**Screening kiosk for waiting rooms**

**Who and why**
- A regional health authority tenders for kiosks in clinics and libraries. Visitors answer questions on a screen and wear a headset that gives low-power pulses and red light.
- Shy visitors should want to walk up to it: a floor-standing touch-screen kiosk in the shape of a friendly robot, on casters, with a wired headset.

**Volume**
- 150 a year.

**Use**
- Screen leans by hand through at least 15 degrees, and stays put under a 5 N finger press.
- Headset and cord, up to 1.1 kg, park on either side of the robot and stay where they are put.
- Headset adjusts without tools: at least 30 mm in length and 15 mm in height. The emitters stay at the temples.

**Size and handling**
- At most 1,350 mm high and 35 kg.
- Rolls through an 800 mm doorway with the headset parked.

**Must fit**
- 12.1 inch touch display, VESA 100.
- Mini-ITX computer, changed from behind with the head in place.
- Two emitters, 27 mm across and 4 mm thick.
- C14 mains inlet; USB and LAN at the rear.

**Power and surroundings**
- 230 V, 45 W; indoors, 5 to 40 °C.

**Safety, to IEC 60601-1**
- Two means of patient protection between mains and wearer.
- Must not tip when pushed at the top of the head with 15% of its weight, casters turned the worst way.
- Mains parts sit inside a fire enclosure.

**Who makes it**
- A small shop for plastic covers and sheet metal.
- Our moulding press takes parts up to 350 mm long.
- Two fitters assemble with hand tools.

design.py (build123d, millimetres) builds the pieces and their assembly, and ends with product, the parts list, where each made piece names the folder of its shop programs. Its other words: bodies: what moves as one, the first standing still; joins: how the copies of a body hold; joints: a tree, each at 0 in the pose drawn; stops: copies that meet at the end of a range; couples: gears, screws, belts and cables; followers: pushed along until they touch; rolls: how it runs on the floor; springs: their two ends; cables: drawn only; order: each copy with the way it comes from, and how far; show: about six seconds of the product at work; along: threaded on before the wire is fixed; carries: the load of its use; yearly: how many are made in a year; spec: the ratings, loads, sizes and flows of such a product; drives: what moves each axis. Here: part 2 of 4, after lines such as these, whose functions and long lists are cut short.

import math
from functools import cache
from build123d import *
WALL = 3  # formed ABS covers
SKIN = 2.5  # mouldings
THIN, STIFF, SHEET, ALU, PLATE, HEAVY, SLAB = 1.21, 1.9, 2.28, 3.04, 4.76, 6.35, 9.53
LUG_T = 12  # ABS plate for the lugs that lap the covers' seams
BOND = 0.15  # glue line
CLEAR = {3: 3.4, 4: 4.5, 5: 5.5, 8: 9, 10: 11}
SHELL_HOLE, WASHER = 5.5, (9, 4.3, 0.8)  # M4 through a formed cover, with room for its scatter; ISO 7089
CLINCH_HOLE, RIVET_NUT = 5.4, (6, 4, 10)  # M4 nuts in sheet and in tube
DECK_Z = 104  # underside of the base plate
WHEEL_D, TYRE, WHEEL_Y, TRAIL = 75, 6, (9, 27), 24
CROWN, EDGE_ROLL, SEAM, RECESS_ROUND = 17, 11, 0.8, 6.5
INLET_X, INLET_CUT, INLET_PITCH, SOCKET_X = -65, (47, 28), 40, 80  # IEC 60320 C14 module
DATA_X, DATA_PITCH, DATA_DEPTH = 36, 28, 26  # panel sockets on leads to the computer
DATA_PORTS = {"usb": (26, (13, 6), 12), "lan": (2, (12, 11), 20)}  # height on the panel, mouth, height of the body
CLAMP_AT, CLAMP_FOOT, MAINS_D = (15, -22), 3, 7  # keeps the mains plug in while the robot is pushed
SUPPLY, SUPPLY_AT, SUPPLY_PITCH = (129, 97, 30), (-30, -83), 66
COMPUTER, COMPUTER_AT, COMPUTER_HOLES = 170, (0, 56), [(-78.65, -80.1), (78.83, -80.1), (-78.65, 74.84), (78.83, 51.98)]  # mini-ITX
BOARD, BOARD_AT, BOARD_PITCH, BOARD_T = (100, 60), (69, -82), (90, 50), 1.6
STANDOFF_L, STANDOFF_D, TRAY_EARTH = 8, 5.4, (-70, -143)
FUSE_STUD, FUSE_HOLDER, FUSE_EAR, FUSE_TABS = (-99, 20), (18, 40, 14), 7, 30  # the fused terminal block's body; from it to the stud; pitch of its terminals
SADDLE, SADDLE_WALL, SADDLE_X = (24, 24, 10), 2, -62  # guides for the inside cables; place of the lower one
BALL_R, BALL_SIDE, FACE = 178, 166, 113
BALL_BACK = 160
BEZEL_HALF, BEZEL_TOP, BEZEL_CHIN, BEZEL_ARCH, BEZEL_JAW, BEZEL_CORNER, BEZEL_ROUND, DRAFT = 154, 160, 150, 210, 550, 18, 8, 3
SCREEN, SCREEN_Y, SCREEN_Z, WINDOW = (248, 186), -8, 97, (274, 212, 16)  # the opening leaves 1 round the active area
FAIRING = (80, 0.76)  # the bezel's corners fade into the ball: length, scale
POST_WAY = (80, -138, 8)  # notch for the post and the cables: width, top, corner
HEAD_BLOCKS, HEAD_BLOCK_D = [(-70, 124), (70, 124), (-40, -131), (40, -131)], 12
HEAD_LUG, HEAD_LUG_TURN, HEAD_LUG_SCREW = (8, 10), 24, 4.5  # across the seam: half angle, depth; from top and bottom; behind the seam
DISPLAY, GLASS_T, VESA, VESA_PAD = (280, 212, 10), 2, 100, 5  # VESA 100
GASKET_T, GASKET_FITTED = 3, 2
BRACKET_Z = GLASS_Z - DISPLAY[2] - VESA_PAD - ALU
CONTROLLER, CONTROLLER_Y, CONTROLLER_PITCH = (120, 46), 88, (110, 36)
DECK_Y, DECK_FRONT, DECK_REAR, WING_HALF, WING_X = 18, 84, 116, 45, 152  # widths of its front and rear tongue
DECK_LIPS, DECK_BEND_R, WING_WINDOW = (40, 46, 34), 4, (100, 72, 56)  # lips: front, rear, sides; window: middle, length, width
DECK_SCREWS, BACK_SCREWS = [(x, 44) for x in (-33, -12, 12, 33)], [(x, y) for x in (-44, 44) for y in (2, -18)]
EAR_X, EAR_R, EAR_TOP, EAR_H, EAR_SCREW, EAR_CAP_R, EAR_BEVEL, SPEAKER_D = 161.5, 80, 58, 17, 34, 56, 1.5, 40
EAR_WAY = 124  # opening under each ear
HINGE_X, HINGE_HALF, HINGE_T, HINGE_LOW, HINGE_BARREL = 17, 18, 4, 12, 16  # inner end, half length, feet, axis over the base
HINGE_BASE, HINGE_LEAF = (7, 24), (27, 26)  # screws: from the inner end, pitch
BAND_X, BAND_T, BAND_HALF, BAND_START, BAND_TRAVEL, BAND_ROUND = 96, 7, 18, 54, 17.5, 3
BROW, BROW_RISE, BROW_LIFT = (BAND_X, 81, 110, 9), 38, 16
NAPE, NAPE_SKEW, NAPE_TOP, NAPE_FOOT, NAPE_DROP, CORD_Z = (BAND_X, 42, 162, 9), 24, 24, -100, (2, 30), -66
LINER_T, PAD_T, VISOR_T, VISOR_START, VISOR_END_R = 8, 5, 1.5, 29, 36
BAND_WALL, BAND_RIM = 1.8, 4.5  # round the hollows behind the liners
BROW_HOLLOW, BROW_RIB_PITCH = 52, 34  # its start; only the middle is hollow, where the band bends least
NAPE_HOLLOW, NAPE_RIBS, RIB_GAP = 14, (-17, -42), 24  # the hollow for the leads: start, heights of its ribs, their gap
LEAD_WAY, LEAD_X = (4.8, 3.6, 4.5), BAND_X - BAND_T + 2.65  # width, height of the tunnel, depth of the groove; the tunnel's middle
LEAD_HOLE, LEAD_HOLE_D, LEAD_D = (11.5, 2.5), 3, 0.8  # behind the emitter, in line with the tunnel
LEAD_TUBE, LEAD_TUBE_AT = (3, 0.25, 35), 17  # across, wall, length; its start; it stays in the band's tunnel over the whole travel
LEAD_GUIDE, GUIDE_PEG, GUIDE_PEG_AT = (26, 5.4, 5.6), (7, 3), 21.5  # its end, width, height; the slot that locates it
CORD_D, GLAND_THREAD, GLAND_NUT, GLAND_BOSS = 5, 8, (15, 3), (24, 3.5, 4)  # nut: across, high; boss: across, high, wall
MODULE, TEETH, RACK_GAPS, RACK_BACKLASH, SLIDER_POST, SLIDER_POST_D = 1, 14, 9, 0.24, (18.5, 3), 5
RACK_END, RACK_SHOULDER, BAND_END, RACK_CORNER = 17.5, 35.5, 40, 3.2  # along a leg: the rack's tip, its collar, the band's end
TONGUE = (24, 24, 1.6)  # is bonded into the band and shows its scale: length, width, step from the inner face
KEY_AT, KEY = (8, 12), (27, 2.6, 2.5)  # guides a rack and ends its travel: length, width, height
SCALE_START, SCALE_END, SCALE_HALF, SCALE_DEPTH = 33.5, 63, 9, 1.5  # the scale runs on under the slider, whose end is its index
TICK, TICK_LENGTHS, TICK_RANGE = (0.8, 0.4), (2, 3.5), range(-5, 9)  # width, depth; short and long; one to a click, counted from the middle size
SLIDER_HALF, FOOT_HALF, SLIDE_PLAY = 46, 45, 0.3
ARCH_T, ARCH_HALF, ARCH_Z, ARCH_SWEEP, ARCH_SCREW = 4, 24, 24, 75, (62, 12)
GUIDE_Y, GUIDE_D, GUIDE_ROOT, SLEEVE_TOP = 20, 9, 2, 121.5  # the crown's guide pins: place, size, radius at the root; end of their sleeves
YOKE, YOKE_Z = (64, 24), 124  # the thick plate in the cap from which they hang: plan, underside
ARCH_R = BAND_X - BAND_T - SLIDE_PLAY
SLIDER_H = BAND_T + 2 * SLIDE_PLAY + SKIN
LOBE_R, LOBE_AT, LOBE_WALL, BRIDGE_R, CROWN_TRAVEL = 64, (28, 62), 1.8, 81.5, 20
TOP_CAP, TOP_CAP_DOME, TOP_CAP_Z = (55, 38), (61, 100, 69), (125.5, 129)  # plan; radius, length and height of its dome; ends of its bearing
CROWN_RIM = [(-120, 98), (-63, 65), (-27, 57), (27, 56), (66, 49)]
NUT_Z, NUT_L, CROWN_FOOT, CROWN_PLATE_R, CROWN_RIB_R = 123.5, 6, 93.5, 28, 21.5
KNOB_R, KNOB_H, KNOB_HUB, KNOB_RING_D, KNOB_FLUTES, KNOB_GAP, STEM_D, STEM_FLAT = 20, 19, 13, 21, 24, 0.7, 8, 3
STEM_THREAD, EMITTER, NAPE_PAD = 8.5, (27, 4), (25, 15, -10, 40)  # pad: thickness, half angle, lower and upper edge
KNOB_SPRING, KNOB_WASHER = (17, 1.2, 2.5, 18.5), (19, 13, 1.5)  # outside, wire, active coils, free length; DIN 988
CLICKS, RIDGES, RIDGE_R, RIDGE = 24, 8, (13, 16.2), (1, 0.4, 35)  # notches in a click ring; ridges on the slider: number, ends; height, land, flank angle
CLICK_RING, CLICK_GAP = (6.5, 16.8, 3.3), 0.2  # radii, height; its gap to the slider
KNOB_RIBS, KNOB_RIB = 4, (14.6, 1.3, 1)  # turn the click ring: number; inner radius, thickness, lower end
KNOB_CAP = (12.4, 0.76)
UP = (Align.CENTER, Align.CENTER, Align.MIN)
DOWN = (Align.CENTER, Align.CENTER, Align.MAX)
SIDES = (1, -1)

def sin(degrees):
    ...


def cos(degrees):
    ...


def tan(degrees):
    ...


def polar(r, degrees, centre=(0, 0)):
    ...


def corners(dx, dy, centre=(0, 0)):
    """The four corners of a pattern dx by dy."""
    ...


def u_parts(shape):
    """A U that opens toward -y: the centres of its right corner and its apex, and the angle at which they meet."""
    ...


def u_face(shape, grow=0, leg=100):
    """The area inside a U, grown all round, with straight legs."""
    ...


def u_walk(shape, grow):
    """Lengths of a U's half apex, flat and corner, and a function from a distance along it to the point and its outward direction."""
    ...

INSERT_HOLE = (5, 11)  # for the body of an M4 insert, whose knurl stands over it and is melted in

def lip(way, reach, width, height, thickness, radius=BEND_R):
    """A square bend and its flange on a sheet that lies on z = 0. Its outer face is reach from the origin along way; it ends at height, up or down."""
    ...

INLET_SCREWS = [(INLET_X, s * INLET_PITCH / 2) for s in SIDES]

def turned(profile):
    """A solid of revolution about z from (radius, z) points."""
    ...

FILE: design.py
# ---------------------------------------------------------------- head


def bezel_outline(grow, z):
    with BuildSketch(Plane.XY.offset(z)) as outline:
        Rectangle(2 * (BEZEL_HALF + grow), 400)
        for y, r in ((BEZEL_TOP - BEZEL_ARCH, BEZEL_ARCH), (BEZEL_JAW - BEZEL_CHIN, BEZEL_JAW)):
            with Locations((0, y)):
                Circle(r + grow, mode=Mode.INTERSECT)
        fillet(outline.vertices(), BEZEL_CORNER + grow)
    return outline.sketch


def ball(inset):
    return Solid.make_sphere(BALL_R - inset)


@cache
def bezel_form(inset=0):
    """The bezel and the front of the ball as a solid, its surface moved inward by inset."""
    grow = inset * tan(25)
    with BuildPart() as dome:
        add(ball(inset).rotate(Axis.Z, 90))
        split(bisect_by=Plane.XY.offset(FACE - BEZEL_ROUND - 6), keep=Keep.BOTTOM)
    with BuildPart() as form:
        extrude(bezel_outline(inset * (tan(DRAFT) - 1), FACE - inset), FACE + 20, dir=(0, 0, -1), taper=-DRAFT)
        fillet(form.faces().sort_by(Axis.Z)[-1].edges(), BEZEL_ROUND - inset)
        add(dome.part)
        for z, size in ((SCREEN_Z, (SCREEN[0] + 5, SCREEN[1] + 5, 4)), (FACE, WINDOW)):
            with BuildSketch(Plane.XY.offset(z - inset)):
                with Locations((0, SCREEN_Y)):
                    RectangleRounded(size[0] + 2 * grow, size[1] + 2 * grow, size[2] + grow)
        loft(mode=Mode.SUBTRACT)
        fillet(form.faces().sort_by(Axis.Z)[-1].inner_wires()[0].edges(), RECESS_ROUND - 1 - inset)
    return form.part


def post_way():
    width, top, corner = POST_WAY
    with BuildSketch(Plane.XY.offset(-BALL_BACK)) as way:
        with Locations((0, top - 30)):
            RectangleRounded(width, 60, corner)
    return way.sketch


def screen_opening():
    with BuildSketch(Plane.XY.offset(SCREEN_Z)) as opening:
        with Locations((0, SCREEN_Y)):
            RectangleRounded(*SCREEN, 3.2)
    return opening.sketch


def ear_way():
    return Solid.make_cylinder(EAR_WAY / 2, 2 * BALL_R, Plane.YZ.offset(-BALL_R))


def make_head_bezel():
    with BuildPart() as bezel:
        add(bezel_form())
        with Locations((0, 0, SEAM / 2)):
            Box(2 * BALL_SIDE, 400, 200, align=UP, mode=Mode.INTERSECT)
        add(bezel_form(WALL), mode=Mode.SUBTRACT)
        extrude(screen_opening(), 2 * WALL, both=True, mode=Mode.SUBTRACT)
        add(ear_way(), mode=Mode.SUBTRACT)
    return bezel.part


def make_screen_gasket():
    with BuildPart() as gasket:
        with BuildSketch():
            RectangleRounded(SCREEN[0] + 11, SCREEN[1] + 11, 7)
            RectangleRounded(SCREEN[0] + 1, SCREEN[1] + 1, 3, mode=Mode.SUBTRACT)
        extrude(amount=GASKET_T)
    return gasket.part


@cache
def skull_form(inset=0):
    """The rear of the ball as a solid, lying along -z, its surface moved inward by inset."""
    length, factor = FAIRING
    rims = [bezel_outline(FACE * tan(DRAFT) - 1.14 * inset / size, 0).wire().scale(size, about=(0, 0, 0)).moved(Pos(0, 0, -t * length)) for t in (-0.2, 1) for size in [1 + t * (factor - 1)]]
    with BuildPart() as form:
        add(ball(inset).rotate(Axis.Z, 90))
        add(Solid.make_loft(rims))
        split(bisect_by=Plane.XY.offset(inset - BALL_BACK))
    return form.part


def skull_openings():
    with BuildSketch(Plane.XY.offset(-BALL_BACK)) as openings:
        with Locations(*BACK_SCREWS):
            Circle(SHELL_HOLE / 2)
        for y, length in ((32, 96), (44, 80), (56, 52), (-44, 80), (-56, 52)):
            with Locations((0, y)):
                SlotOverall(length, 5)
    return openings.sketch


# Each lug's x points out of the ball at the seam, its y aft. The upper two are the bezel's, the lower two the rear shell's.
HEAD_LUGS = [Plane(origin=(0, 0, 0), x_dir=(cos(a), sin(a), 0), z_dir=(-sin(a), cos(a), 0)).location for a in (m + s * HEAD_LUG_TURN for m in (90, 270) for s in SIDES)]
HEAD_LUG_R = BALL_R - WALL - BOND


def lug_seat(r):
    """A place on the axis of a head lug's screw, r from the middle of the ball, with z outward."""
    return Plane(origin=polar(r, HEAD_LUG_SCREW), x_dir=(0, 0, 1), z_dir=polar(1, HEAD_LUG_SCREW)).location


def make_head_lug():
    half, depth = HEAD_LUG
    with BuildPart() as lug:
        with BuildSketch():
            with BuildLine():
                face = CenterArc((0, 0), HEAD_LUG_R, -half, 2 * half)
                Polyline(face @ 1, (HEAD_LUG_R - depth, (face @ 1).Y), (HEAD_LUG_R - depth, (face @ 0).Y), face @ 0)
            make_face()
        extrude(amount=LUG_T)
        with Locations(Pos(0, 0, LUG_T / 2) * lug_seat(HEAD_LUG_R)):
            Cylinder(INSERT_HOLE[0] / 2, 3 * depth, mode=Mode.SUBTRACT)
    return lug.part


def make_head_rear_shell():
    with BuildPart() as skull:
        add(skull_form())
        with Locations((0, 0, -SEAM / 2)):
            Box(2 * BALL_SIDE, 400, 200, align=DOWN, mode=Mode.INTERSECT)
        add(skull_form(WALL), mode=Mode.SUBTRACT)
        extrude(skull_openings(), 2 * WALL, both=True, mode=Mode.SUBTRACT)
        extrude(post_way(), BALL_BACK, mode=Mode.SUBTRACT)
        with Locations(*[lug * lug_seat(BALL_R) for lug in HEAD_LUGS[:2]]):
            Cylinder(SHELL_HOLE / 2, 4 * WALL, mode=Mode.SUBTRACT)
        add(ear_way(), mode=Mode.SUBTRACT)
    return skull.part


HEAD_BLOCK_L = FACE - WALL - BOND - BRACKET_Z - ALU


def make_head_block():
    with BuildPart() as block:
        Cylinder(HEAD_BLOCK_D / 2, HEAD_BLOCK_L, align=UP)
        add(Rot(180, 0, 0) * drilled(*INSERT_HOLE), mode=Mode.SUBTRACT)
    return block.part


@cache
def ear_form(inset=0):
    with BuildPart() as form:
        with BuildSketch(Plane.XZ):
            with BuildLine():
                rim, top = (EAR_R - 1.1 * inset, 0), (EAR_TOP - 0.45 * inset, EAR_H - inset)
                RadiusArc(rim, top, -(70 - inset))
                Polyline(top, (0, top[1]), (0, 0), rim)
            make_face()
        revolve(axis=Axis.Z)
    return form.part


EAR_POSTS, EAR_SEAT = [(s * EAR_SCREW, 0) for s in SIDES], WING_X - EAR_X


def make_ear():
    height = EAR_H - EAR_SEAT
    with BuildPart() as ear:
        add(ear_form())
        add(ear_form(SKIN), mode=Mode.SUBTRACT)
        with Locations(*[(x, y, EAR_SEAT) for x, y in EAR_POSTS]):
            Cone(6.8, 7.4, height - 1, align=UP)
            Cylinder(SHELL_HOLE / 2, SKIN, align=UP, mode=Mode.SUBTRACT)
        with Locations(*[(x, y, EAR_SEAT + SKIN) for x, y in EAR_POSTS]):
            Cone(4.6, 5.2, height - SKIN, align=UP, mode=Mode.SUBTRACT)
        with Locations((0, 0, EAR_H)):
            Cylinder(SPEAKER_D / 2 - 3, SKIN, align=DOWN, mode=Mode.SUBTRACT)
    return ear.part


def make_ear_cap():
    with BuildPart() as cap:
        with BuildSketch():
            Circle(EAR_CAP_R)
            for r, count in ((0, 1), (7, 6), (14, 12)):  # sound holes
                with PolarLocations(r, count):
                    Circle(1.6, mode=Mode.SUBTRACT)
            with PolarLocations(EAR_SCREW, 4):  # the ear's screws pass two of these
                Circle(4.25, mode=Mode.SUBTRACT)
        extrude(amount=WALL)
        chamfer(cap.faces().sort_by(Axis.Z)[-1].outer_wire().edges(), EAR_BEVEL)
    return cap.part


VESA_HOLES = corners(VESA, VESA, (0, SCREEN_Y))
CONTROLLER_HOLES = corners(*CONTROLLER_PITCH, (0, CONTROLLER_Y))


def make_display_bracket():
    with BuildPart() as bracket:
        with BuildSketch() as outline:
            Polygon((-50, -140), (50, -140), (66, -70), (80, 133), (-80, 133), (-66, -70), align=None)
            fillet(outline.vertices(), 8)
            for y, size in ((-12, (100, 72)), (-96, (64, 52)), (CONTROLLER_Y + 5, (92, 58))):
                with Locations((0, y)):
                    RectangleRounded(*size, 10, mode=Mode.SUBTRACT)
            for places, d in ((VESA_HOLES + HEAD_BLOCKS, CLEAR[4]), (DECK_SCREWS, CLINCH_HOLE), (CONTROLLER_HOLES, STANDOFF_D)):
                with Locations(*places):
                    Circle(d / 2, mode=Mode.SUBTRACT)
        extrude(amount=ALU)
    return bracket.part


# The deck lies on z = 0 with its y toward the back of the head.
DECK_BENDS = [(270, BRACKET_Z, DECK_FRONT, DECK_LIPS[0]), (90, BALL_BACK - WALL, DECK_REAR, -DECK_LIPS[1]), *((way, WING_X, 2 * WING_HALF, -DECK_LIPS[2]) for way in (0, 180))]
HINGE_HOLES = corners(2 * (HINGE_X + HINGE_LEAF[0]), HINGE_LEAF[1])
DECK_BACK_NUTS = [(x, BALL_BACK - WALL, y - DECK_Y) for x, y in BACK_SCREWS]
DECK_WING_NUTS = [(s * WING_X, y, -DECK_Y) for s in SIDES for y, _ in EAR_POSTS]


def make_head_deck():
    bend, (middle, *window) = ALU + DECK_BEND_R, WING_WINDOW
    with BuildPart() as deck:
        with BuildSketch():
            Rectangle(DECK_FRONT, BRACKET_Z - bend, align=(Align.CENTER, Align.MAX))
            Rectangle(DECK_REAR, BALL_BACK - WALL - bend, align=(Align.CENTER, Align.MIN))
            Rectangle(2 * (WING_X - bend), 2 * WING_HALF)
            with Locations((-middle, 0), (middle, 0)):
                RectangleRounded(*window, 10, mode=Mode.SUBTRACT)
            with Locations(*HINGE_HOLES):
                Circle(CLEAR[4] / 2, mode=Mode.SUBTRACT)
        extrude(amount=ALU)
        add([lip(*each, ALU, DECK_BEND_R) for each in DECK_BENDS])
        for places, d, turn in (([(x, -BRACKET_Z, y - DECK_Y) for x, y in DECK_SCREWS], CLEAR[4], (90, 0, 0)), (DECK_BACK_NUTS, CLINCH_HOLE, (90, 0, 0)), (DECK_WING_NUTS, CLINCH_HOLE, (0, 90, 0))):
            with Locations(*places):
                Cylinder(d / 2, 3 * ALU, rotation=turn, mode=Mode.SUBTRACT)
    return deck.part


# ---------------------------------------------------------------- helmet; each band is drawn with its closed end toward +y


def band_plane(skew):
    """The plane across a band's wall, through the line on which its legs begin to curve."""
    return Plane(origin=(0, BAND_START, -BAND_HALF), x_dir=(1, 0, 0), z_dir=(0, sin(skew), cos(skew)))


BROW_DEPTH, NAPE_DEPTH = (u_parts(shape)[1][1] + shape[2] for shape in (BROW, NAPE))


def brow_edges(y, below=0, above=0):
    """Lower and upper edge of the front band, y ahead of where it begins to curve."""
    return -BAND_HALF + BROW_LIFT * (y / BROW_DEPTH) ** 2 - below, BAND_HALF + BROW_RISE * (y / BROW_DEPTH) ** 2 + above


def nape_edges(y, below=0, above=0):
    """Lower and upper edge of the rear band, y behind where it begins to curve."""
    t = min(max((y + below - NAPE_DROP[0]) / (NAPE_DROP[1] - NAPE_DROP[0]), 0), 1)
    return -BAND_HALF + (NAPE_FOOT + BAND_HALF) * t * t * (3 - 2 * t) - below, BAND_HALF + (NAPE_TOP - BAND_HALF) * (y / NAPE_DEPTH) ** 2 + above


# Strips that are bent to a U: its shape and skew, where the strip's outside lies, its thickness, where it ends, and its edges.
FRONT_BAND = (BROW, 0, 0, BAND_T, 0, brow_edges)
VISOR = (BROW, 0, 0, VISOR_T, VISOR_START, lambda y: brow_edges(y, -4, -5))
VISOR_BED = (BROW, 0, VISOR_T, 2 * VISOR_T + BOND, VISOR_START - SLIDE_PLAY, lambda y: brow_edges(y, SLIDE_PLAY - 4, SLIDE_PLAY - 5))
FRONT_LINER = (BROW, 0, -BAND_T - BOND, LINER_T, 1, lambda y: brow_edges(y, 2, 4))
FRONT_HOLLOW = (BROW, 0, -VISOR_T - BOND - BAND_WALL, BAND_T, BROW_HOLLOW, lambda y: brow_edges(y, -BAND_RIM - 1, -BAND_RIM - 2))
REAR_BAND = (NAPE, NAPE_SKEW, 0, BAND_T, 0, nape_edges)
REAR_LINER = (NAPE, NAPE_SKEW, -BAND_T - BOND, LINER_T, 1, lambda y: nape_edges(y, 2, 4))
REAR_HOLLOW = (NAPE, NAPE_SKEW, -BAND_WALL, BAND_T - 1, NAPE_HOLLOW, lambda y: nape_edges(y, -BAND_RIM, -BAND_RIM))
REAR_GROOVE = (NAPE, NAPE_SKEW, LEAD_WAY[2] - BAND_T, LEAD_WAY[2] + 1, 3, lambda y: [s * (LEAD_HOLE[1] + LEAD_WAY[0] / 2 + 0.5) for s in (-1, 1)])


def strip_stations(strip, count=36):
    """Along the middle of a strip: the distance from its apex, the point, the outward direction, and its two edges along the band's axis."""
    shape, skew, outside, thickness, end, edges = strip
    runs, at = u_walk(shape, outside - thickness / 2)
    half = sum(runs) - math.asin(end / (shape[1] + outside - thickness / 2)) * (shape[1] + outside - thickness / 2)
    places = [(s, *at(s)) for s in (half * k / count for k in range(-count, count + 1))]
    return [(s, p, way, *((z + BAND_HALF + p.Y * sin(skew)) / cos(skew) for z in edges(p.Y))) for s, p, way in places]


def rolled(strip):
    shape, skew, outside, thickness, *_ = strip
    plane, reach = band_plane(skew), thickness / 2 + 1
    sections = [Wire.make_polygon([plane.from_local_coords(p + way * out + Vector(0, 0, z)) for out, z in ((-reach, low), (reach, low), (reach, high), (-reach, high))])
                for _, p, way, low, high in strip_stations(strip)]
    with BuildPart() as part:
        with BuildSketch(plane):
            add(u_face(shape, outside, 10))
            add(u_face(shape, outside - thickness, 20), mode=Mode.SUBTRACT)
        extrude(amount=150, both=True)
        loft([Face(section) for section in sections], mode=Mode.INTERSECT)
    return part.part


def visor_end():
    """What the visor's curved end takes off a strip that ends at the origin and lies toward -x."""
    with BuildSketch() as end:
        Rectangle(VISOR_END_R / 2, 1.5 * VISOR_END_R)
        with Locations((-VISOR_END_R - 0.1, 0)):
            Circle(VISOR_END_R, mode=Mode.SUBTRACT)
    return end.sketch


def visor(strip):
    _, end, out, low, high = strip_stations(strip)[-1]
    seat = band_plane(0).location * Plane(origin=end + Vector(0, 0, (low + high) / 2), x_dir=out.rotate(Axis.Z, -90), z_dir=out).location
    with BuildPart() as corner:
        extrude(seat * visor_end(), BAND_T, both=True)
        mirror(about=Plane.YZ)
    with BuildPart() as part:
        add(rolled(strip))
        add(corner.part, mode=Mode.SUBTRACT)
    return part.part


def band_sections(strip):
    """Across a band from end to end, with its two outer edges rounded."""
    plane, stations, half = band_plane(strip[1]), strip_stations(strip), BAND_T / 2
    sections = []
    for before, (_, p, way, low, high), after in zip([stations[0], *stations], stations, [*stations[1:], stations[-1]]):
        under, over = (BAND_ROUND * math.hypot(1, (after[k] - before[k]) / (after[0] - before[0])) for k in (3, 4))
        a = [plane.from_local_coords(p + way * out + Vector(0, 0, z)) for out, z in (
            (-half, low), (half - BAND_ROUND, low), (half, low), (half, low + under), (half, high - over), (half, high), (half - BAND_ROUND, high), (-half, high))]
        sections.append(Face(Wire([Edge.make_line(a[0], a[1]), Edge.make_bezier(*a[1:4]), Edge.make_line(a[3], a[4]), Edge.make_bezier(*a[4:7]), Edge.make_line(a[6], a[7]), Edge.make_line(a[7], a[0])])))
    return sections


RACK_LINE, RACK_PITCH = -MODULE * TEETH / 2, math.pi * MODULE
KEY_GROOVE, LEAD_FLOOR = (KEY[0] + BAND_TRAVEL, KEY[1] + 2 * SLIDE_PLAY), LEAD_X + LEAD_WAY[1] / 2 - (BAND_X - BAND_T)
SCALE_PITCH, TICK_EDGE = RACK_PITCH * TEETH / CLICKS, SCALE_HALF - 0.5
TICKS = [(SLIDER_HALF + k * SCALE_PITCH, TICK_LENGTHS[k % 5 == 0]) for k in TICK_RANGE]


def rack_outline():
    """The toothed arm, the collar that fills the slider's mouth, and the tongue; x runs along the band's leg."""
    tips, end, half = RACK_LINE + MODULE, BAND_END + TONGUE[0], TONGUE[1] / 2
    inner = [(BAND_END, -half), (BAND_END, half), (RACK_SHOULDER, tips)]
    with BuildSketch() as outline:
        Polygon((-RACK_END, -BAND_HALF), (BAND_END, -BAND_HALF), inner[0], (end, -half), (end, half), inner[1], (BAND_END, BAND_HALF), (RACK_SHOULDER, BAND_HALF), inner[2], (-RACK_END, tips), align=None)
        fillet([v for v in outline.vertices() if any(math.dist((v.X, v.Y), p) < 0.01 for p in inner)], RACK_CORNER)
        fillet(outline.vertices().group_by(Axis.X)[-1], 1)
    return outline.sketch


def make_rack():
    narrow, wide = (RACK_PITCH / 4 + RACK_BACKLASH / 2 + h * MODULE * tan(20) for h in (-1.25, 1))
    with BuildPart() as rack:
        extrude(rack_outline(), BAND_T)
        with Locations((BAND_END, 0, TONGUE[2] - BAND_T), (SCALE_START, 0, BAND_T - SCALE_DEPTH)):
            Box(2 * TONGUE[0], 2 * BAND_HALF, BAND_T, align=(Align.MIN, Align.CENTER, Align.MIN), mode=Mode.SUBTRACT)
        with Locations((0, LEAD_HOLE[1], LEAD_FLOOR)):
            Box(2 * (BAND_END + TONGUE[0]), LEAD_WAY[0], BAND_T, align=DOWN, mode=Mode.SUBTRACT)
        with BuildSketch():
            with Locations((0, RACK_LINE)):
                with GridLocations(RACK_PITCH, 1, RACK_GAPS, 1):
                    Polygon((-wide, MODULE), (-narrow, -1.25 * MODULE), (narrow, -1.25 * MODULE), (wide, MODULE), align=None)
        extrude(amount=BAND_T, mode=Mode.SUBTRACT)
        with BuildSketch(Plane.XY.offset(BAND_T)):
            with Locations((KEY_AT[0], -KEY_AT[1])):
                SlotOverall(*KEY_GROOVE)
        extrude(amount=-KEY[2], mode=Mode.SUBTRACT)
        with BuildSketch(Plane.XY.offset(BAND_T - SCALE_DEPTH)):
            for x, length in TICKS:
                with Locations(*[(x, s * (TICK_EDGE - length / 2)) for s in SIDES]):
                    SlotOverall(length, TICK[0], rotation=90)
        extrude(amount=-TICK[1], mode=Mode.SUBTRACT)
    return rack.part


# The inner face of each leg of a band, with z outward: the lower rack is the +x leg's, the upper one the other's.
LEGS = [Plane(origin=(s * (BAND_X - BAND_T), 0, 0), x_dir=(0, 1, 0), z_dir=(s, 0, 0)) for s in SIDES]


def band(strip):
    """A band's housing, with a socket for a rack in each leg, and a framed window for its scale that is open toward the slider."""
    sections, floor = band_sections(strip), BAND_T - SCALE_DEPTH
    half, end = TONGUE[1] / 2 + BOND, BAND_END + TONGUE[0] + 0.5
    socket = [(BAND_END, half + RACK_CORNER), (BAND_END + RACK_CORNER, half), (end, half)]
    with BuildPart() as part:
        loft(sections)
        for section in (sections[-1], sections[0]):
            extrude(section, BAND_START, dir=(0, -1, 0))
        split(bisect_by=Plane.XZ.offset(-BAND_END), keep=Keep.BOTTOM)
        for leg in LEGS:
            with BuildSketch(leg.offset(TONGUE[2] - BOND)):
                Polygon(*[(x, -y) for x, y in socket], *socket[::-1], align=None)
            extrude(amount=floor - TONGUE[2] + 2 * BOND, mode=Mode.SUBTRACT)
            for rise in (0, SCALE_DEPTH + 0.5):
                with BuildSketch(leg.offset(floor + rise)):
                    with Locations((SCALE_END + rise, 0)):
                        RectangleRounded(SCALE_END - SCALE_START, 2 * (SCALE_HALF + rise), 1 + rise, align=(Align.MAX, Align.CENTER))
            loft(mode=Mode.SUBTRACT)
    return part.part


def make_front_band():
    with BuildPart() as hollow:
        add(rolled(FRONT_HOLLOW))
        with GridLocations(BROW_RIB_PITCH, 1, 3, 1):
            Box(BAND_WALL, 4 * BAND_X, 2 * BAND_X, mode=Mode.SUBTRACT)
    with BuildPart() as front:
        add(band(FRONT_BAND))
        add([visor(VISOR_BED), hollow.part], mode=Mode.SUBTRACT)
    return front.part


def cord_seat(grow):
    """Where the cord passes the nape, on the surface that is grown so far from the band's outside."""
    plane = band_plane(NAPE_SKEW)
    return Plane(origin=plane.from_local_coords((0, NAPE_DEPTH + grow, CORD_Z + BAND_HALF + NAPE_DEPTH * sin(NAPE_SKEW))), x_dir=(1, 0, 0), z_dir=plane.y_dir)


def make_rear_band():
    """The emitters' leads lie in its hollow behind the liner, with their slack, and run on through a groove and a tunnel into the lead tube in each leg."""
    (width, tunnel, _), (boss, high, wall) = LEAD_WAY, GLAND_BOSS
    with BuildPart() as hollow:
        add(rolled(REAR_HOLLOW))
        with Locations(*[(s * (BAND_X + RIB_GAP) / 2, BAND_START, z) for s in SIDES for z in NAPE_RIBS]):
            Box(BAND_X, 4 * NAPE_DEPTH, BAND_WALL, mode=Mode.SUBTRACT)
    with BuildPart() as rear:
        add(band(REAR_BAND))
        with Locations(cord_seat(high)):
            Cylinder(boss / 2, high + BAND_WALL - 0.5, align=DOWN)
            Cylinder(6.15, 3 * BAND_T, mode=Mode.SUBTRACT)
        with BuildSketch(cord_seat(high - wall)):
            RegularPolygon(GLAND_NUT[0] / 2 + SLIDE_PLAY, 6, major_radius=False)
        extrude(amount=-BAND_T, mode=Mode.SUBTRACT)
        add([hollow.part, rolled(REAR_GROOVE)], mode=Mode.SUBTRACT)
        with Locations(*[(s * LEAD_X, BAND_END, s * LEAD_HOLE[1]) for s in SIDES]):
            Box(tunnel, BAND_START + BAND_HALF * tan(NAPE_SKEW) + 9 - BAND_END, width, align=(Align.CENTER, Align.MIN, Align.CENTER), mode=Mode.SUBTRACT)
    return rear.part


def make_visor():
    return visor(VISOR)


def make_front_liner():
    return rolled(FRONT_LINER)


def make_rear_liner():
    return rolled(REAR_LINER)


NAPE_PAD_R = NAPE[2] - BAND_T - LINER_T - 2 * BOND
NAPE_PAD_AT = band_plane(NAPE_SKEW).location * Pos(*u_parts(NAPE)[1], NAPE_PAD[2])


def make_nape_pad():
    thickness, half, low, high = NAPE_PAD
    with BuildPart() as pad:
        with BuildSketch(Plane.XZ.rotated((0, 0, 90 - half))):
            with Locations((NAPE_PAD_R, 0)):
                Rectangle(thickness, high - low, align=(Align.MAX, Align.MIN))
        revolve(axis=Axis.Z, revolution_arc=2 * half)
    return pad.part


SLIDER_POSTS = [(s * SLIDER_POST[0], -s * SLIDER_POST[1]) for s in SIDES]
SLIDER_W = BAND_HALF + SLIDE_PLAY + SKIN


def ridges(count, inner, outer, extra=0):
    """Radial ridges that stand on z = 0. With extra height, on the same flanks, they cut the notches in which they seat."""
    height, land, flank = RIDGE
    foot, crest = (land / 2 + z / tan(flank) for z in (height, -extra))
    with BuildPart() as ring:
        for k in range(count):
            with BuildSketch(Plane(Rot(0, 0, 360 * k / count) * Plane.YZ.offset(inner).location)):
                Polygon((-foot, 0), (foot, 0), (crest, height + extra), (-crest, height + extra), align=None)
        extrude(amount=outer - inner)
    return ring.part


def make_slider_cover():
    room = SLIDER_H - SKIN
    with BuildPart() as cover:
        Box(2 * SLIDER_HALF, 2 * SLIDER_W, SLIDER_H, align=UP)
        fillet(cover.edges().filter_by(Axis.X).group_by(Axis.Z)[-1], BAND_ROUND)
        Box(2 * SLIDER_HALF, 2 * (SLIDER_W - SKIN), room, align=UP, mode=Mode.SUBTRACT)
        with BuildSketch(Plane.XY.offset(room)):
            with Locations(*[(s * KEY_AT[0], -s * KEY_AT[1]) for s in SIDES]):
                SlotOverall(*KEY[:2])
        extrude(amount=-KEY[2])
        with Locations(*SLIDER_POSTS):
            Cylinder(SLIDER_POST_D / 2, room, align=UP)
            Cylinder(0.85, room, align=UP, mode=Mode.SUBTRACT)
        add(Pos(0, 0, SLIDER_H) * ridges(RIDGES, *RIDGE_R))
        Hole(STEM_D / 2 + 0.12)
    return cover.part


LEAD_Z = LEAD_X - ARCH_R


def make_lead_guide():
    """Bonded over the hole in the arch's foot, it walls the leads off from pinion and racks, and carries their tube. They are potted in its elbow."""
    (end, width, height), (hole, _), d = LEAD_GUIDE, LEAD_HOLE, LEAD_TUBE[0]
    with BuildPart() as guide:
        with BuildSketch():
            with Locations((hole, 0)):
                Circle(width / 2)
                Rectangle(end - hole, width, align=(Align.MIN, Align.CENTER))
        extrude(amount=height)
        with BuildSketch():
            with Locations((GUIDE_PEG_AT, 0)):
                SlotOverall(*(size - SLIDE_PLAY for size in GUIDE_PEG))
        extrude(amount=1 - ARCH_T)
        with BuildSketch():
            with Locations((hole, 0)):
                Circle(LEAD_HOLE_D / 2)
                Rectangle(LEAD_TUBE_AT - hole, d - 0.4, align=(Align.MIN, Align.CENTER))
        extrude(amount=LEAD_Z + d / 2 - 0.2, mode=Mode.SUBTRACT)
        with BuildSketch(Plane.YZ.offset(LEAD_TUBE_AT)):
            with Locations((0, LEAD_Z)):
                Circle(d / 2 + BOND)
        extrude(amount=end, mode=Mode.SUBTRACT)
    return guide.part


def make_lead_tube():
    """It stands still and slides in the rear band's tunnel, so that the leads' slack gathers in the band's hollow."""
    d, wall, length = LEAD_TUBE
    with BuildPart() as tube:
        Cylinder(d / 2, length, align=UP)
        Hole(d / 2 - wall)
    return tube.part


def arch_seat(angle, y):
    """A place on the outside of the arch, with z outward."""
    return Plane(origin=(ARCH_R * cos(angle), y, ARCH_Z + ARCH_R * sin(angle)), x_dir=(0, 1, 0), z_dir=(cos(angle), 0, sin(angle)))


ARCH_FOOT_HOLES = [((0, 0), 5.3), *((p, 2.9) for p in SLIDER_POSTS), *(((s * LEAD_HOLE[0], s * LEAD_HOLE[1]), LEAD_HOLE_D) for s in SIDES)]
ARCH_BEND_HOLES = [((ARCH_SCREW[0], s * ARCH_SCREW[1]), 3.4) for s in SIDES]


def arch_foot():
    with BuildSketch() as foot:
        RectangleRounded(2 * FOOT_HALF, 2 * SLIDER_W, 3)
        Rectangle(2 * ARCH_HALF, ARCH_Z, align=(Align.CENTER, Align.MIN))
        for place, d in ARCH_FOOT_HOLES:
            with Locations(place):
                Circle(d / 2, mode=Mode.SUBTRACT)
        with Locations(*[(s * GUIDE_PEG_AT, s * LEAD_HOLE[1]) for s in SIDES]):
            SlotOverall(*GUIDE_PEG, mode=Mode.SUBTRACT)
    return foot.sketch


def make_arch_half():
    with BuildPart() as arch:
        extrude(Plane.YZ.offset(ARCH_R - ARCH_T) * arch_foot(), ARCH_T)
        with BuildSketch(Plane.XY.offset(ARCH_Z)):
            with Locations((ARCH_R - ARCH_T / 2, 0)):
                Rectangle(ARCH_T, 2 * ARCH_HALF)
        revolve(axis=Axis((0, 0, ARCH_Z), (0, -1, 0)), revolution_arc=ARCH_SWEEP)
        for place, d in ARCH_BEND_HOLES:
            with Locations(arch_seat(*place)):
                Cylinder(d / 2, 3 * ARCH_T, mode=Mode.SUBTRACT)
    return arch.part


def arch_room(radius):
    return Solid.make_cylinder(radius, 300, Plane(origin=(0, -150, ARCH_Z), x_dir=(0, 0, -1), z_dir=(0, 1, 0)))

def cap_form(inset):
    radius, length, z = TOP_CAP_DOME
    with BuildPart() as form:
        with BuildSketch(Plane.YZ):
            with Locations((0, z)):
                Ellipse(length - inset, radius - inset)
                Rectangle(2 * TOP_CAP[1] + 10, radius + 1, align=(Align.CENTER, Align.MAX), mode=Mode.INTERSECT)
        revolve(axis=Axis((0, 0, z), (0, 1, 0)))
        with BuildSketch(Plane.XY.offset(z + 5)):
            Ellipse(TOP_CAP[0] - inset, TOP_CAP[1] - inset)
        extrude(amount=TOP_CAP_Z[1] - z - 5 - inset, mode=Mode.INTERSECT)
    return form.part


CAP_SCREWS = [arch_seat(90 + s * (90 - ARCH_SCREW[0]), t * ARCH_SCREW[1]) for s in SIDES for t in SIDES]
GUIDES = [(0, s * GUIDE_Y) for s in SIDES]


def make_top_cap():
    with BuildPart() as bosses:
        with Locations(*CAP_SCREWS):
            Cylinder(3.4, 30)
        with BuildSketch(Plane.XY.offset(YOKE_Z)):
            SlotOverall(*YOKE, rotation=90)
        extrude(amount=30)
        add(cap_form(LOBE_WALL / 2), mode=Mode.INTERSECT)
    with BuildPart() as cap:
        add(cap_form(0))
        add(cap_form(LOBE_WALL), mode=Mode.SUBTRACT)
        add(bosses.part)
        add(arch_room(ARCH_R), mode=Mode.SUBTRACT)
        with Locations(*[(x, y, CROWN_FOOT + 0.5) for x, y in GUIDES]):
            Cylinder(GUIDE_D / 2, YOKE_Z - CROWN_FOOT - 0.5, align=UP)
        pins = cap.edges().filter_by(lambda e: e.geom_type == GeomType.CIRCLE and abs(e.radius - GUIDE_D / 2) < 0.01).group_by(Axis.Z)
        fillet(pins[-1], GUIDE_ROOT)
        chamfer(pins[0], 0.6)
        Cylinder(STEM_D - 1, 2 * TOP_CAP_Z[0], mode=Mode.SUBTRACT)  # for the spindle's collar
        with Locations(*CAP_SCREWS):
            Cylinder(1.15, 12.6, mode=Mode.SUBTRACT)
        Cylinder(STEM_D / 2 + 0.15, 300, mode=Mode.SUBTRACT)
    return cap.part


@cache
def crown_form(inset=0):
    """Two lobes with a valley between them for the arch and the cap."""
    r, (y, z) = LOBE_R - inset, LOBE_AT
    with BuildPart() as lobe:
        with BuildSketch(Plane.XZ):
            with BuildLine():
                dome = CenterArc((0, z), r, DRAFT, 90 - DRAFT)
                Polyline(dome @ 1, (0, z - 24), (r / cos(DRAFT) + 24 * tan(DRAFT), z - 24), dome @ 0)
            make_face()
        revolve(axis=Axis.Z)
    with BuildPart() as valley:
        with BuildSketch(Plane.XY.offset(z)):
            Rectangle(200, 2 * (ARCH_HALF + 0.5 + inset))
        extrude(amount=80, taper=-1)
        with BuildSketch(Plane.XY.offset(z)):
            Ellipse(TOP_CAP[0] + 0.3 + inset, TOP_CAP[1] + 0.3 + inset)
        with BuildSketch(Plane.XY.offset(z + 80)):
            Ellipse(*(half + 0.3 + inset + 80 * tan(1) for half in TOP_CAP))
        loft()
        add(arch_room(BRIDGE_R - inset), mode=Mode.SUBTRACT)
    with BuildPart() as form:
        add([Pos(0, s * y) * Rot(0, 0, -90 * s) * lobe.part for s in SIDES])
        add(valley.part, mode=Mode.SUBTRACT)
    return form.part


def over_crown_rim():
    """All that lies over the crown's wavy rim."""
    with BuildPart() as room:
        with BuildSketch(Plane.YZ):
            with BuildLine():
                rim, reach = Spline(*CROWN_RIM, tangents=[polar(1, -36), (1, 0)]), -CROWN_RIM[0][0]
                Polyline(rim @ 1, (reach, CROWN_RIM[-1][1]), (reach, 150), (-reach, 150), rim @ 0)
            make_face()
        extrude(amount=LOBE_R + 30, both=True)
    return room.part


def crown_bores():
    """The way of the spindle with the seat of its nut, and the way of a guide pin."""
    seat, r = NUT_Z - NUT_L, GUIDE_D / 2 + 0.25
    return (turned([(0, CROWN_FOOT), (5.2, CROWN_FOOT), (4.9, seat), (3.5, seat), (3.5, NUT_Z), (0, NUT_Z)]),
            turned([(0, CROWN_FOOT), (r + 0.3, CROWN_FOOT), (r, SLEEVE_TOP), (0, SLEEVE_TOP)]))


def make_crown_shell():
    """Its nut stands in a tower inside the top cap, so that the spindle stays above the plate that carries the pad."""
    foot, bridge, seat = CROWN_FOOT + WALL, ARCH_Z + BRIDGE_R - LOBE_WALL / 2, NUT_Z - NUT_L
    with BuildPart() as rib:
        add(turned([(CROWN_RIB_R - 0.6, foot), (CROWN_RIB_R + 0.6, foot), (CROWN_RIB_R + 0.7, bridge), (CROWN_RIB_R - 0.7, bridge)]))
        add(arch_room(BRIDGE_R - LOBE_WALL / 2), mode=Mode.INTERSECT)
    sleeve, (spindle_way, guide_way) = GUIDE_D / 2 + 2.1, crown_bores()
    with BuildPart() as crown:
        add(crown_form())
        add(crown_form(LOBE_WALL), mode=Mode.SUBTRACT)
        add(over_crown_rim(), mode=Mode.INTERSECT)
        add([rib.part, turned([(0, foot), (6.9, foot), (7, bridge), (6.7, seat + 1.5), (6, seat + 2), (5.9, NUT_Z), (0, NUT_Z)])])
        add(spindle_way, mode=Mode.SUBTRACT)
        with Locations(*GUIDES):
            add(turned([(0, foot), (sleeve - 0.1, foot), (sleeve, bridge - 1), (sleeve - 0.25, SLEEVE_TOP), (0, SLEEVE_TOP)]))
            add(guide_way, mode=Mode.SUBTRACT)
    return crown.part


def make_crown_plate():
    with BuildPart() as plate:
        with BuildSketch():
            Circle(CROWN_PLATE_R)
            Circle(5.2, mode=Mode.SUBTRACT)
            with Locations(*GUIDES):
                Circle(GUIDE_D / 2 + 0.5, mode=Mode.SUBTRACT)
        extrude(amount=WALL)
    return plate.part


def make_crown_pad():
    with BuildPart() as pad:
        Cylinder(CROWN_PLATE_R + 2, PAD_T, align=UP)
    return pad.part


def make_temple_pad():
    with BuildPart() as pad:
        with BuildSketch():
            RectangleRounded(2 * FOOT_HALF - 4, 2 * SLIDER_W, 8)
            Circle(EMITTER[0] / 2 + 0.5, mode=Mode.SUBTRACT)
            with Locations(*SLIDER_POSTS):
                Circle(2.4, mode=Mode.SUBTRACT)
        extrude(amount=PAD_T)
    return pad.part


KNOB_WALL, KNOB_SKIRT, KNOB_SLOPE, KNOB_DISH = 2.2, 5, 19, KNOB_RING_D / 2 + 0.15


@cache
def knob_form(inset=0):
    r, top, shoulder = KNOB_R - inset, KNOB_H - inset, KNOB_R - 0.2 - inset - (KNOB_H - KNOB_SKIRT - 3) * tan(KNOB_SLOPE)
    crest = [(KNOB_DISH + inset + 0.1, top - 2)] if inset else [(shoulder - 2, top), (KNOB_DISH + 0.2, top)]
    return turned([(0, 0), (r, 0), (r - 0.2, KNOB_SKIRT), (shoulder, top - 3 + inset / 2), *crest, (KNOB_DISH + inset, KNOB_HUB - inset), (0, KNOB_HUB - inset)])


def make_knob():
    inner, thickness, low = KNOB_RIB
    with BuildPart() as ribs:
        with BuildSketch(Plane.XY.offset(low)):
            with PolarLocations(inner, KNOB_RIBS, 180 / CLICKS):
                Rectangle(KNOB_R - inner, thickness, align=(Align.MIN, Align.CENTER))
        extrude(amount=KNOB_H, taper=-0.6)
        add(knob_form(KNOB_WALL - 0.4), mode=Mode.INTERSECT)
    with BuildPart() as knob:
        add(knob_form())
        add(knob_form(KNOB_WALL), mode=Mode.SUBTRACT)
        Cone(6.2, 6.4, KNOB_HUB - 1, align=UP)
        add(ribs.part)
        with PolarLocations(KNOB_R + 0.3, KNOB_FLUTES):
            with Locations(Location((0, 0, KNOB_SKIRT), (0, -KNOB_SLOPE, 0))):
                Cylinder(1.4, 34, mode=Mode.SUBTRACT)
        with BuildSketch():
            Circle(STEM_D / 2 + 0.06)
            with Locations((STEM_FLAT + 0.06, 0)):
                Rectangle(4, STEM_D + 2, align=(Align.MIN, Align.CENTER), mode=Mode.SUBTRACT)
        extrude(amount=KNOB_HUB, taper=-0.5, mode=Mode.SUBTRACT)
    return knob.part


KNOB_SPRING_Z = KNOB_WASHER[2] - KNOB_GAP
KNOB_SPRING_L = KNOB_HUB - KNOB_WALL - KNOB_SPRING_Z
CLICK_Z = CLICK_GAP - KNOB_GAP + CLICK_RING[2]
CLICK_SEAT = CLICK_Z - KNOB_SPRING_Z


def click_dish():
    """The hollow of a click ring, in which the spring is seated, and its bore."""
    bore, _, height = CLICK_RING
    seat = KNOB_SPRING[0] / 2 + 0.3
    return turned([(0, 0), (RIDGE_R[0], 0), (seat, CLICK_SEAT), (bore, CLICK_SEAT), (bore, height), (0, height)])


def make_click_ring():
    """The knob's ribs turn it, and the spring presses its notches onto the slider's ridges; z points to the slider."""
    (_, r, height), (inner, thickness, _) = CLICK_RING, KNOB_RIB
    with BuildPart() as ring:
        Cone(r, r - 0.1, height, align=UP)
        add(click_dish(), mode=Mode.SUBTRACT)
        add(Pos(0, 0, height + CLICK_GAP) * Rot(180, 0, 0) * ridges(CLICKS, RIDGE_R[0] - 0.4, r + 1, 0.08), mode=Mode.SUBTRACT)
        with BuildSketch():
            with PolarLocations(inner - 0.3, KNOB_RIBS, -180 / CLICKS):
                Rectangle(r, thickness + 0.3, align=(Align.MIN, Align.CENTER))
        extrude(amount=height, taper=-0.6, mode=Mode.SUBTRACT)
    return ring.part


def make_knob_spring():
    outside, wire, *_ = KNOB_SPRING
    with BuildPart() as spring:
        Cylinder(outside / 2, KNOB_SPRING_L, align=UP)
        Hole(outside / 2 - wire)
    return spring.part


RING_FLOOR, RING_H, RING_SINK = 3, 6.5, (1.7, 3.4)
RING_DISH = [(KNOB_RING_D / 2 - 2.4, RING_H), (KNOB_RING_D / 2 - 4, RING_FLOOR)]


def make_knob_ring():
    r, (bore, sink) = KNOB_RING_D / 2, RING_SINK
    return turned([(bore, 0), (r, 0), (r, RING_H - 0.8), (r - 0.8, RING_H), *RING_DISH, (sink, RING_FLOOR), (bore, RING_FLOOR + bore - sink)])


def make_knob_cap():
    with BuildPart() as cap:
        Cylinder(KNOB_CAP[0] / 2, KNOB_CAP[1], align=UP)
    return cap.part


def knob_stem(low, seat):
    """The 8 mm stem that carries a knob whose underside is at seat: its flat and its M3 hole."""
    top = seat + KNOB_HUB
    with BuildPart() as stem:
        add(turned([(0, low), (STEM_D / 2, low), (STEM_D / 2, top - 0.3), (STEM_D / 2 - 0.3, top), (0, top)]))
        with Locations((STEM_FLAT, 0, seat - 0.3)):
            Box(4, 10, 20, align=(Align.MIN, Align.CENTER, Align.MIN), mode=Mode.SUBTRACT)
        add(Pos(0, 0, top) * blind_thread(3, STEM_THREAD), mode=Mode.SUBTRACT)
    return stem.part


def gear_outline(backlash=0.1):
    pitch = MODULE * TEETH / 2
    base, tip, root = pitch * cos(20), pitch + MODULE, pitch - 1.25 * MODULE

    def half_angle(r):
        pressure = math.acos(base / r)
        return math.degrees((math.pi * MODULE / 2 - backlash) / (2 * pitch) + tan(20) - math.radians(20) - math.tan(pressure) + pressure)

    radii, step = [base + (tip - base) * k / 4 for k in range(5)], 360 / TEETH
    with BuildSketch() as gear:
        with BuildLine():
            for k in range(TEETH):
                middle = 90 + k * step
                for s in SIDES:
                    Line(polar(root, middle + s * half_angle(base)), polar(base, middle + s * half_angle(base)))
                    Spline(*[polar(r, middle + s * half_angle(r)) for r in radii])
                ThreePointArc(*[polar(tip, middle + s * half_angle(tip)) for s in (-1, 0, 1)])
                ThreePointArc(polar(root, middle + half_angle(base)), polar(root, middle + step / 2), polar(root, middle + step - half_angle(base)))
        make_face()
    return gear.sketch


PINION_Z, PINION_STUB, SIDE_KNOB_Z = (0.6, SLIDER_H - SKIN), (5, 3), SLIDER_H + KNOB_GAP


def make_pinion():
    with BuildPart() as pinion:
        extrude(Plane.XY.offset(PINION_Z[0]) * gear_outline(), PINION_Z[1] - PINION_Z[0], dir=(0, 0, 1))
        add(knob_stem(PINION_Z[1], SIDE_KNOB_Z))
        with Locations((0, 0, PINION_Z[0])):
            Cylinder(PINION_STUB[0] / 2, PINION_STUB[1] + PINION_Z[0], align=DOWN)
    return pinion.part


SPINDLE_END, TOP_KNOB_Z = NUT_Z - NUT_L - CROWN_TRAVEL, TOP_CAP_Z[1] + KNOB_GAP
SPINDLE_PROFILE = [(0, SPINDLE_END), (2.5, SPINDLE_END), (3, SPINDLE_END + 0.5), (3, NUT_Z - 2), (2.3, NUT_Z - 2), (2.3, NUT_Z), (6, NUT_Z), (6, TOP_CAP_Z[0]), (0, TOP_CAP_Z[0])]


def make_crown_spindle():
    with BuildPart() as spindle:
        add(turned(SPINDLE_PROFILE))
        add(knob_stem(TOP_CAP_Z[0], TOP_KNOB_Z))
        add(Pos(0, 0, SPINDLE_END) * Rot(180, 0, 0) * blind_thread(3, STEM_THREAD), mode=Mode.SUBTRACT)
    return spindle.part


# ---------------------------------------------------------------- holes and standard parts

PITCH = {3: 0.5, 4: 0.7, 5: 0.8, 6: 1, 8: 1.25}


def drilled(d, depth):
    """A blind hole from z = 0 down, with the drill's point."""
    return turned([(0, 0), (0, -depth - d / 2 / tan(59)), (d / 2, -depth), (d / 2, 0)])


def blind_thread(d, depth):
    """A tapped blind hole from z = 0 down, drilled four pitches deeper than its thread."""
    with BuildPart() as hole:
        add(drilled(d - PITCH[d], depth + 4 * PITCH[d]))
        Cylinder(d / 2, depth, align=DOWN)
    return hole.part


def with_socket(profile, top, across, depth):
    with BuildPart() as screw:
        add(turned(profile))
        with BuildSketch(Plane.XY.offset(top)):
            RegularPolygon(across / 2, 6, major_radius=False)
        extrude(amount=-depth, mode=Mode.SUBTRACT)
    return screw.part


def make_cap_screw(d, length):
    """ISO 4762"""
    head, key = {5: (8.5, 4), 6: (10, 5), 8: (13, 6)}[d]
    return with_socket([(0, -length), (d / 2, -length), (d / 2, 0), (head / 2, 0), (head / 2, d), (0, d)], d, key, d / 2)


def make_button_screw(length):
    """ISO 7380 M4"""
    return with_socket([(0, -length), (2, -length), (2, 0), (3.8, 0), (3.8, 0.4), (3.1, 1.4), (1.8, 2.2), (0, 2.2)], 2.2, 2.5, 1.4)


def make_sunk_screw(d, length):
    """ISO 10642"""
    head = 1.12 * d
    return with_socket([(0, -length), (d / 2, -length), (d / 2, d / 2 - head), (head, 0), (0, 0)], 0, {3: 2, 5: 3}[d], 0.4 * d)


def make_pan_screw(d, length):
    """ISO 7045 and tapping screws, with a cross recess"""
    head, high = {2.2: (4.2, 1.8), 2.9: (5.5, 2.4), 3: (5.6, 2.4), 4.2: (8, 3)}[d]
    with BuildPart() as screw:
        add(turned([(0, -length), (d / 2 if d == 3 else d / 10, -length), (d / 2, 0.8 * d - length), (d / 2, 0), (head / 2, 0), (head / 2, 0.55 * high), (head / 3, high), (0, high)]))
        with Locations((0, 0, high)):
            for turn in (0, 90):
                Box(head / 2, head / 8, high / 2, rotation=(0, 0, turn), align=DOWN, mode=Mode.SUBTRACT)
    return screw.part


def make_nut(d, across, high, collar=0):
    """Hexagon nuts; collar is the height of a nylon insert."""
    with BuildPart() as nut:
        with BuildSketch():
            RegularPolygon(across / 2, 6, major_radius=False)
        extrude(amount=high)
        if collar:
            Cylinder(0.47 * across, high + collar, align=UP)
        Hole(d / 2)
    return nut.part


def make_ring(outside, bore, high):
    """Washers, rivet nuts and standoffs, from z = 0 up."""
    return turned([(bore / 2, 0), (outside / 2, 0), (outside / 2, high), (bore / 2, high)])


def make_insert(d, length):
    return turned([(d / 2, -length), (d / 2 + 0.5, -length), (d / 2 + 0.5, 0), (d / 2, 0)])


def make_clinch_nut():
    """M4; the shank stands down into the sheet's hole."""
    return turned([(2, -0.9), (CLINCH_HOLE / 2, -0.9), (CLINCH_HOLE / 2, 0), (3.95, 0), (3.95, 2), (2, 2)])


def make_pin(d, length):
    return turned([(0, 0), (d / 2 - 0.5, 0), (d / 2, 0.5), (d / 2, length - 0.5), (d / 2 - 0.5, length), (0, length)])


def make_disc_spring(outside, bore, thickness, high):
    land = 1
    return turned([(outside / 2 - land, 0), (outside / 2, 0), (outside / 2, thickness), (bore / 2 + land, high), (bore / 2, high), (bore / 2, high - thickness)])


# ---------------------------------------------------------------- bought units

AXLE = (TRAIL, 0, WHEEL_D / 2)


def make_caster_stem():
    with BuildPart() as stem:
        add(turned([(0, 80), (5.5, 80), (5.5, DECK_Z - 8), (13, DECK_Z - 8), (13, DECK_Z), (5, DECK_Z), (5, DECK_Z + 22), (0, DECK_Z + 22)]))
    return stem.part


def make_caster_body():
    with BuildPart() as body:
        with Locations((0, 0, 60)):
            Cylinder(17, DECK_Z - 68, align=UP)
        with Locations(*[(TRAIL, s * (WHEEL_Y[0] + 10), AXLE[2]) for s in SIDES]):
            Cylinder(WHEEL_D / 2 + 2, 22, rotation=(90, 0, 0), mode=Mode.SUBTRACT)
        with BuildSketch(Plane.XZ):
            with Locations((TRAIL, AXLE[2] + 4)):
                Circle(WHEEL_D / 2 - 1)
        extrude(amount=WHEEL_Y[0] - 1, both=True)
        with BuildSketch(Plane.XZ):
            Polygon((40, 70), (48, 70), (80, 57), (82, 62), (44, 79), align=None)
        extrude(amount=WHEEL_Y[0] - 1, both=True)
        with Locations(Location((72, 0, 64), (0, 24, 0))):
            Box(24, 36, 5)
        with Locations(AXLE):
            Cylinder(4.05, 30, rotation=(90, 0, 0), mode=Mode.SUBTRACT)
        with Locations((0, 0, 80)):
            Cylinder(5.55, 30, align=UP, mode=Mode.SUBTRACT)
    return body.part


def make_caster_wheel():
    r, (near, far) = WHEEL_D / 2 - TYRE / 2, WHEEL_Y
    half = [(4, near - 0.9), (8, near - 0.9), (8, near), (r, near), (r, far), (r - 3, far + 1.5), (0, far + 2.5)]
    return turned([(x, -z) for x, z in half[::-1]] + half)


def make_caster_tyre():
    r, half = WHEEL_D / 2, (WHEEL_Y[1] - WHEEL_Y[0]) / 2
    return turned([(r - TYRE / 2, -half), (r - 1.5, -half), (r, 2 - half), (r, half - 2), (r - 1.5, half), (r - TYRE / 2, half)])


def hinge_bracket(height, ear, foot, screws, hole):
    """One half of a torque hinge: an ear round the z axis on a foot that lies height below it. Ear and foot reach from and to along z."""
    with BuildPart() as bracket:
        with BuildSketch(Plane.XY.offset(ear[0])):
            Circle(HINGE_BARREL / 2)
            Rectangle(HINGE_BARREL, height, align=(Align.CENTER, Align.MAX))
        extrude(amount=ear[1] - ear[0])
        with Locations((0, -height, foot[0])):
            Box(2 * HINGE_HALF, HINGE_T, foot[1] - foot[0], align=(Align.CENTER, Align.MIN, Align.MIN))
        with Locations(*[(s * screws[1] / 2, -height, screws[0]) for s in SIDES]):
            Cylinder(hole / 2, 3 * HINGE_T, rotation=(90, 0, 0), mode=Mode.SUBTRACT)
    return bracket.part


def make_hinge_base():
    with BuildPart() as base:
        add(hinge_bracket(HINGE_LOW, (14, 18), (0, 18), HINGE_BASE, CLEAR[4]))
        add(turned([(0, 18), (4, 18), (4, 36.1), (7, 36.1), (7, 40), (0, 40)]))
    return base.part


def make_hinge_leaf():
    with BuildPart() as leaf:
        add(hinge_bracket(DECK_Y, (18.05, 36.05), (18.05, 36.05), HINGE_LEAF, 4))
        Hole(4.02)
    return leaf.part


def make_data_socket(port):
    _, mouth, height = DATA_PORTS[port]
    with BuildPart() as socket:
        with BuildSketch():
            RectangleRounded(DATA_PITCH + 9, height, 4)
        extrude(amount=-8)
        Box(mouth[0] + 7, height, DATA_DEPTH, align=DOWN)
        Box(*mouth, 12, align=DOWN, mode=Mode.SUBTRACT)  # USB-A or RJ45
        with Locations(*[(s * DATA_PITCH / 2, 0) for s in SIDES]):
            Hole(1.5)
    return socket.part


def make_saddle():
    width, height, length = SADDLE
    with BuildPart() as saddle:
        Box(width, length, height, align=UP)
        with Locations((0, 0, SADDLE_WALL)):
            Box(width - 2 * SADDLE_WALL, length, height - 2 * SADDLE_WALL, align=UP, mode=Mode.SUBTRACT)
        with Locations((0, 0, height)):
            Box(2, length, SADDLE_WALL, align=DOWN, mode=Mode.SUBTRACT)
    return saddle.part


def make_push_button():
    return turned([(0, -26), (6, -26), (6, -17), (8, -17), (8, 0), (9, 0), (9, 0.8), (7.6, 2), (6.2, 2), (6.2, 1.2), (5.9, 1.2), (5.9, 2.2), (0, 2.4)])


def make_socket():
    with BuildPart() as socket:
        add(turned([(0, -22), (6, -22), (6, -16), (8, -16), (8, 0), (11.5, 0), (11.5, 1.5), (10.3, 3), (7, 3), (7, -6), (5.6, -6), (5.6, 1.5), (0, 1.5)]))
        with Locations((0, 0, 1.5)):
            with PolarLocations(3.5, 5, 0, 180, endpoint=True):
                Cylinder(0.8, 7, align=DOWN, mode=Mode.SUBTRACT)
            with Locations((0, -5.4)):
                Box(2.6, 2.6, 7.5, align=DOWN, mode=Mode.SUBTRACT)  # DIN 41524 keyway
    return socket.part


def clamp_loop(d):
    """The middle of a cord clamp's loop, from its screw hole; the cord runs along x."""
    return 0, -6 - d / 2, 1 + d / 2


def make_cord_clamp(d):
    _, y, z = clamp_loop(d)
    with BuildPart() as clamp:
        with Locations((0, y, 0)):
            Box(10, 5 - y, CLAMP_FOOT, align=(Align.CENTER, Align.MIN, Align.MIN))
        with Locations((0, y, z)):
            Cylinder(z - 0.1, 10, rotation=(0, 90, 0))
            Cylinder(d / 2 - 0.1, 10, rotation=(0, 90, 0), mode=Mode.SUBTRACT)
        Hole(CLEAR[3] / 2)
    return clamp.part


FUSE_MIDDLE = (0, -FUSE_EAR - FUSE_HOLDER[1] / 2)


def make_fuse_holder():
    width, length, height = FUSE_HOLDER
    with BuildPart() as holder:
        with BuildSketch():
            SlotCenterPoint((0, -FUSE_EAR / 2), (0, 0), 10)
        extrude(amount=CLAMP_FOOT)
        with Locations(FUSE_MIDDLE):
            Box(width, length, height, align=UP)
            Cylinder(width / 3, 2 * height, align=UP)  # its cap draws the 5 x 20 fuse out toward the door
        Hole(CLEAR[3] / 2)
    return holder.part


def make_helmet_plug():
    return turned([(6, -5), (7, -5), (7, 3), (8.5, 3), (8.5, 28), (4.5, 36), (4, 46), (0, 46), (0, 3), (6, 3)])


def make_mains_inlet():
    with BuildPart() as inlet:
        with BuildSketch():
            RectangleRounded(*INLET_CUT, 2.5)
        extrude(amount=-26)
        with BuildSketch():
            RectangleRounded(56, 49, 6)
        extrude(amount=3)
        with Locations((-9, 0, 3)):
            Box(18, 24, 15, align=DOWN, mode=Mode.SUBTRACT)
        with Locations((16, 0, 3)):
            Box(10, 18, 4, align=UP)
        with Locations(*[(0, y) for _, y in INLET_SCREWS]):
            Hole(CLEAR[3] / 2)
    return inlet.part


def make_mains_plug():
    with BuildPart() as plug:
        Box(18, 24, 15, align=DOWN)
        Box(20, 28, 28, align=UP)
        Cone(7, 5, 48, align=UP)
    return plug.part


def make_wall_plug():
    with BuildPart() as plug:
        Cone(4, 6, 16, align=UP)
        with Locations((0, 0, 16)):
            Box(18, 32, 22, align=UP)
        fillet(plug.edges().filter_by(Axis.Z), 6)
        with Locations((-4, -7, 38), (-4, 7, 38), (4, 0, 38)):
            Box(6.3, 1.5, 18, align=UP)  # GB 1002
    return plug.part


TERMINALS, TERMINAL_Z = [(7 - SUPPLY[0] / 2, 12 * k - 42) for k in range(7)], 16


def make_power_supply():
    with BuildPart() as supply:
        Box(*SUPPLY, align=UP)
        with Locations(*[(x, y, TERMINAL_Z) for x, y in TERMINALS]):  # the terminals' cover leaves a way for each wire
            Cylinder(2.5, SUPPLY[2], align=UP, mode=Mode.SUBTRACT)
        with Locations((0, 0, SUPPLY[2])):
            with GridLocations(10, 26, 8, 3):
                Box(4, 20, 1, align=DOWN, mode=Mode.SUBTRACT)
        with Locations(*[(s * SUPPLY_PITCH / 2, 0) for s in SIDES]):
            Cylinder(1.5, 6, align=UP, mode=Mode.SUBTRACT)
    return supply.part


def circuit_unit(size, holes, d, blocks):
    """A bought board with its mounting holes and its larger parts: (x, y, length, width, height)."""
    with BuildPart() as unit:
        Box(*size, BOARD_T, align=UP)
        with Locations(*holes):
            Hole(d / 2)
        for x, y, *block in blocks:
            with Locations((x, y, BOARD_T)):
                Box(*block, align=UP)
    return unit.part


DONGLE_AT = (54, COMPUTER / 2, 9)


def make_computer():
    fins = [(x, -5, 2, 90, 28) for x in range(-40, 41, 8)]
    with BuildPart() as computer:
        add(circuit_unit((COMPUTER,) * 2, COMPUTER_HOLES, 4, [(0, -5, 82, 90, 5), *fins, (0, 74, 130, 22, 16), (-64, -10, 24, 70, 9), (64, -10, 22, 80, 5), (0, -74, 60, 10, 10)]))
        with Locations(DONGLE_AT):
            Box(12, 20, 4.5, mode=Mode.SUBTRACT)  # USB-A
    return computer.part


def make_dongle():
    with BuildPart() as dongle:
        Box(16, 30, 8, align=(Align.CENTER, Align.MIN, Align.CENTER))
        Box(12, 19, 4.5)  # USB-A
    return dongle.part


def make_display_controller():
    return circuit_unit(CONTROLLER, corners(*CONTROLLER_PITCH), CLEAR[3], [(-30, -15, 30, 14, 8), (30, -15, 30, 14, 8), (0, 5, 18, 18, 2), (0, 19, 40, 6, 5)])
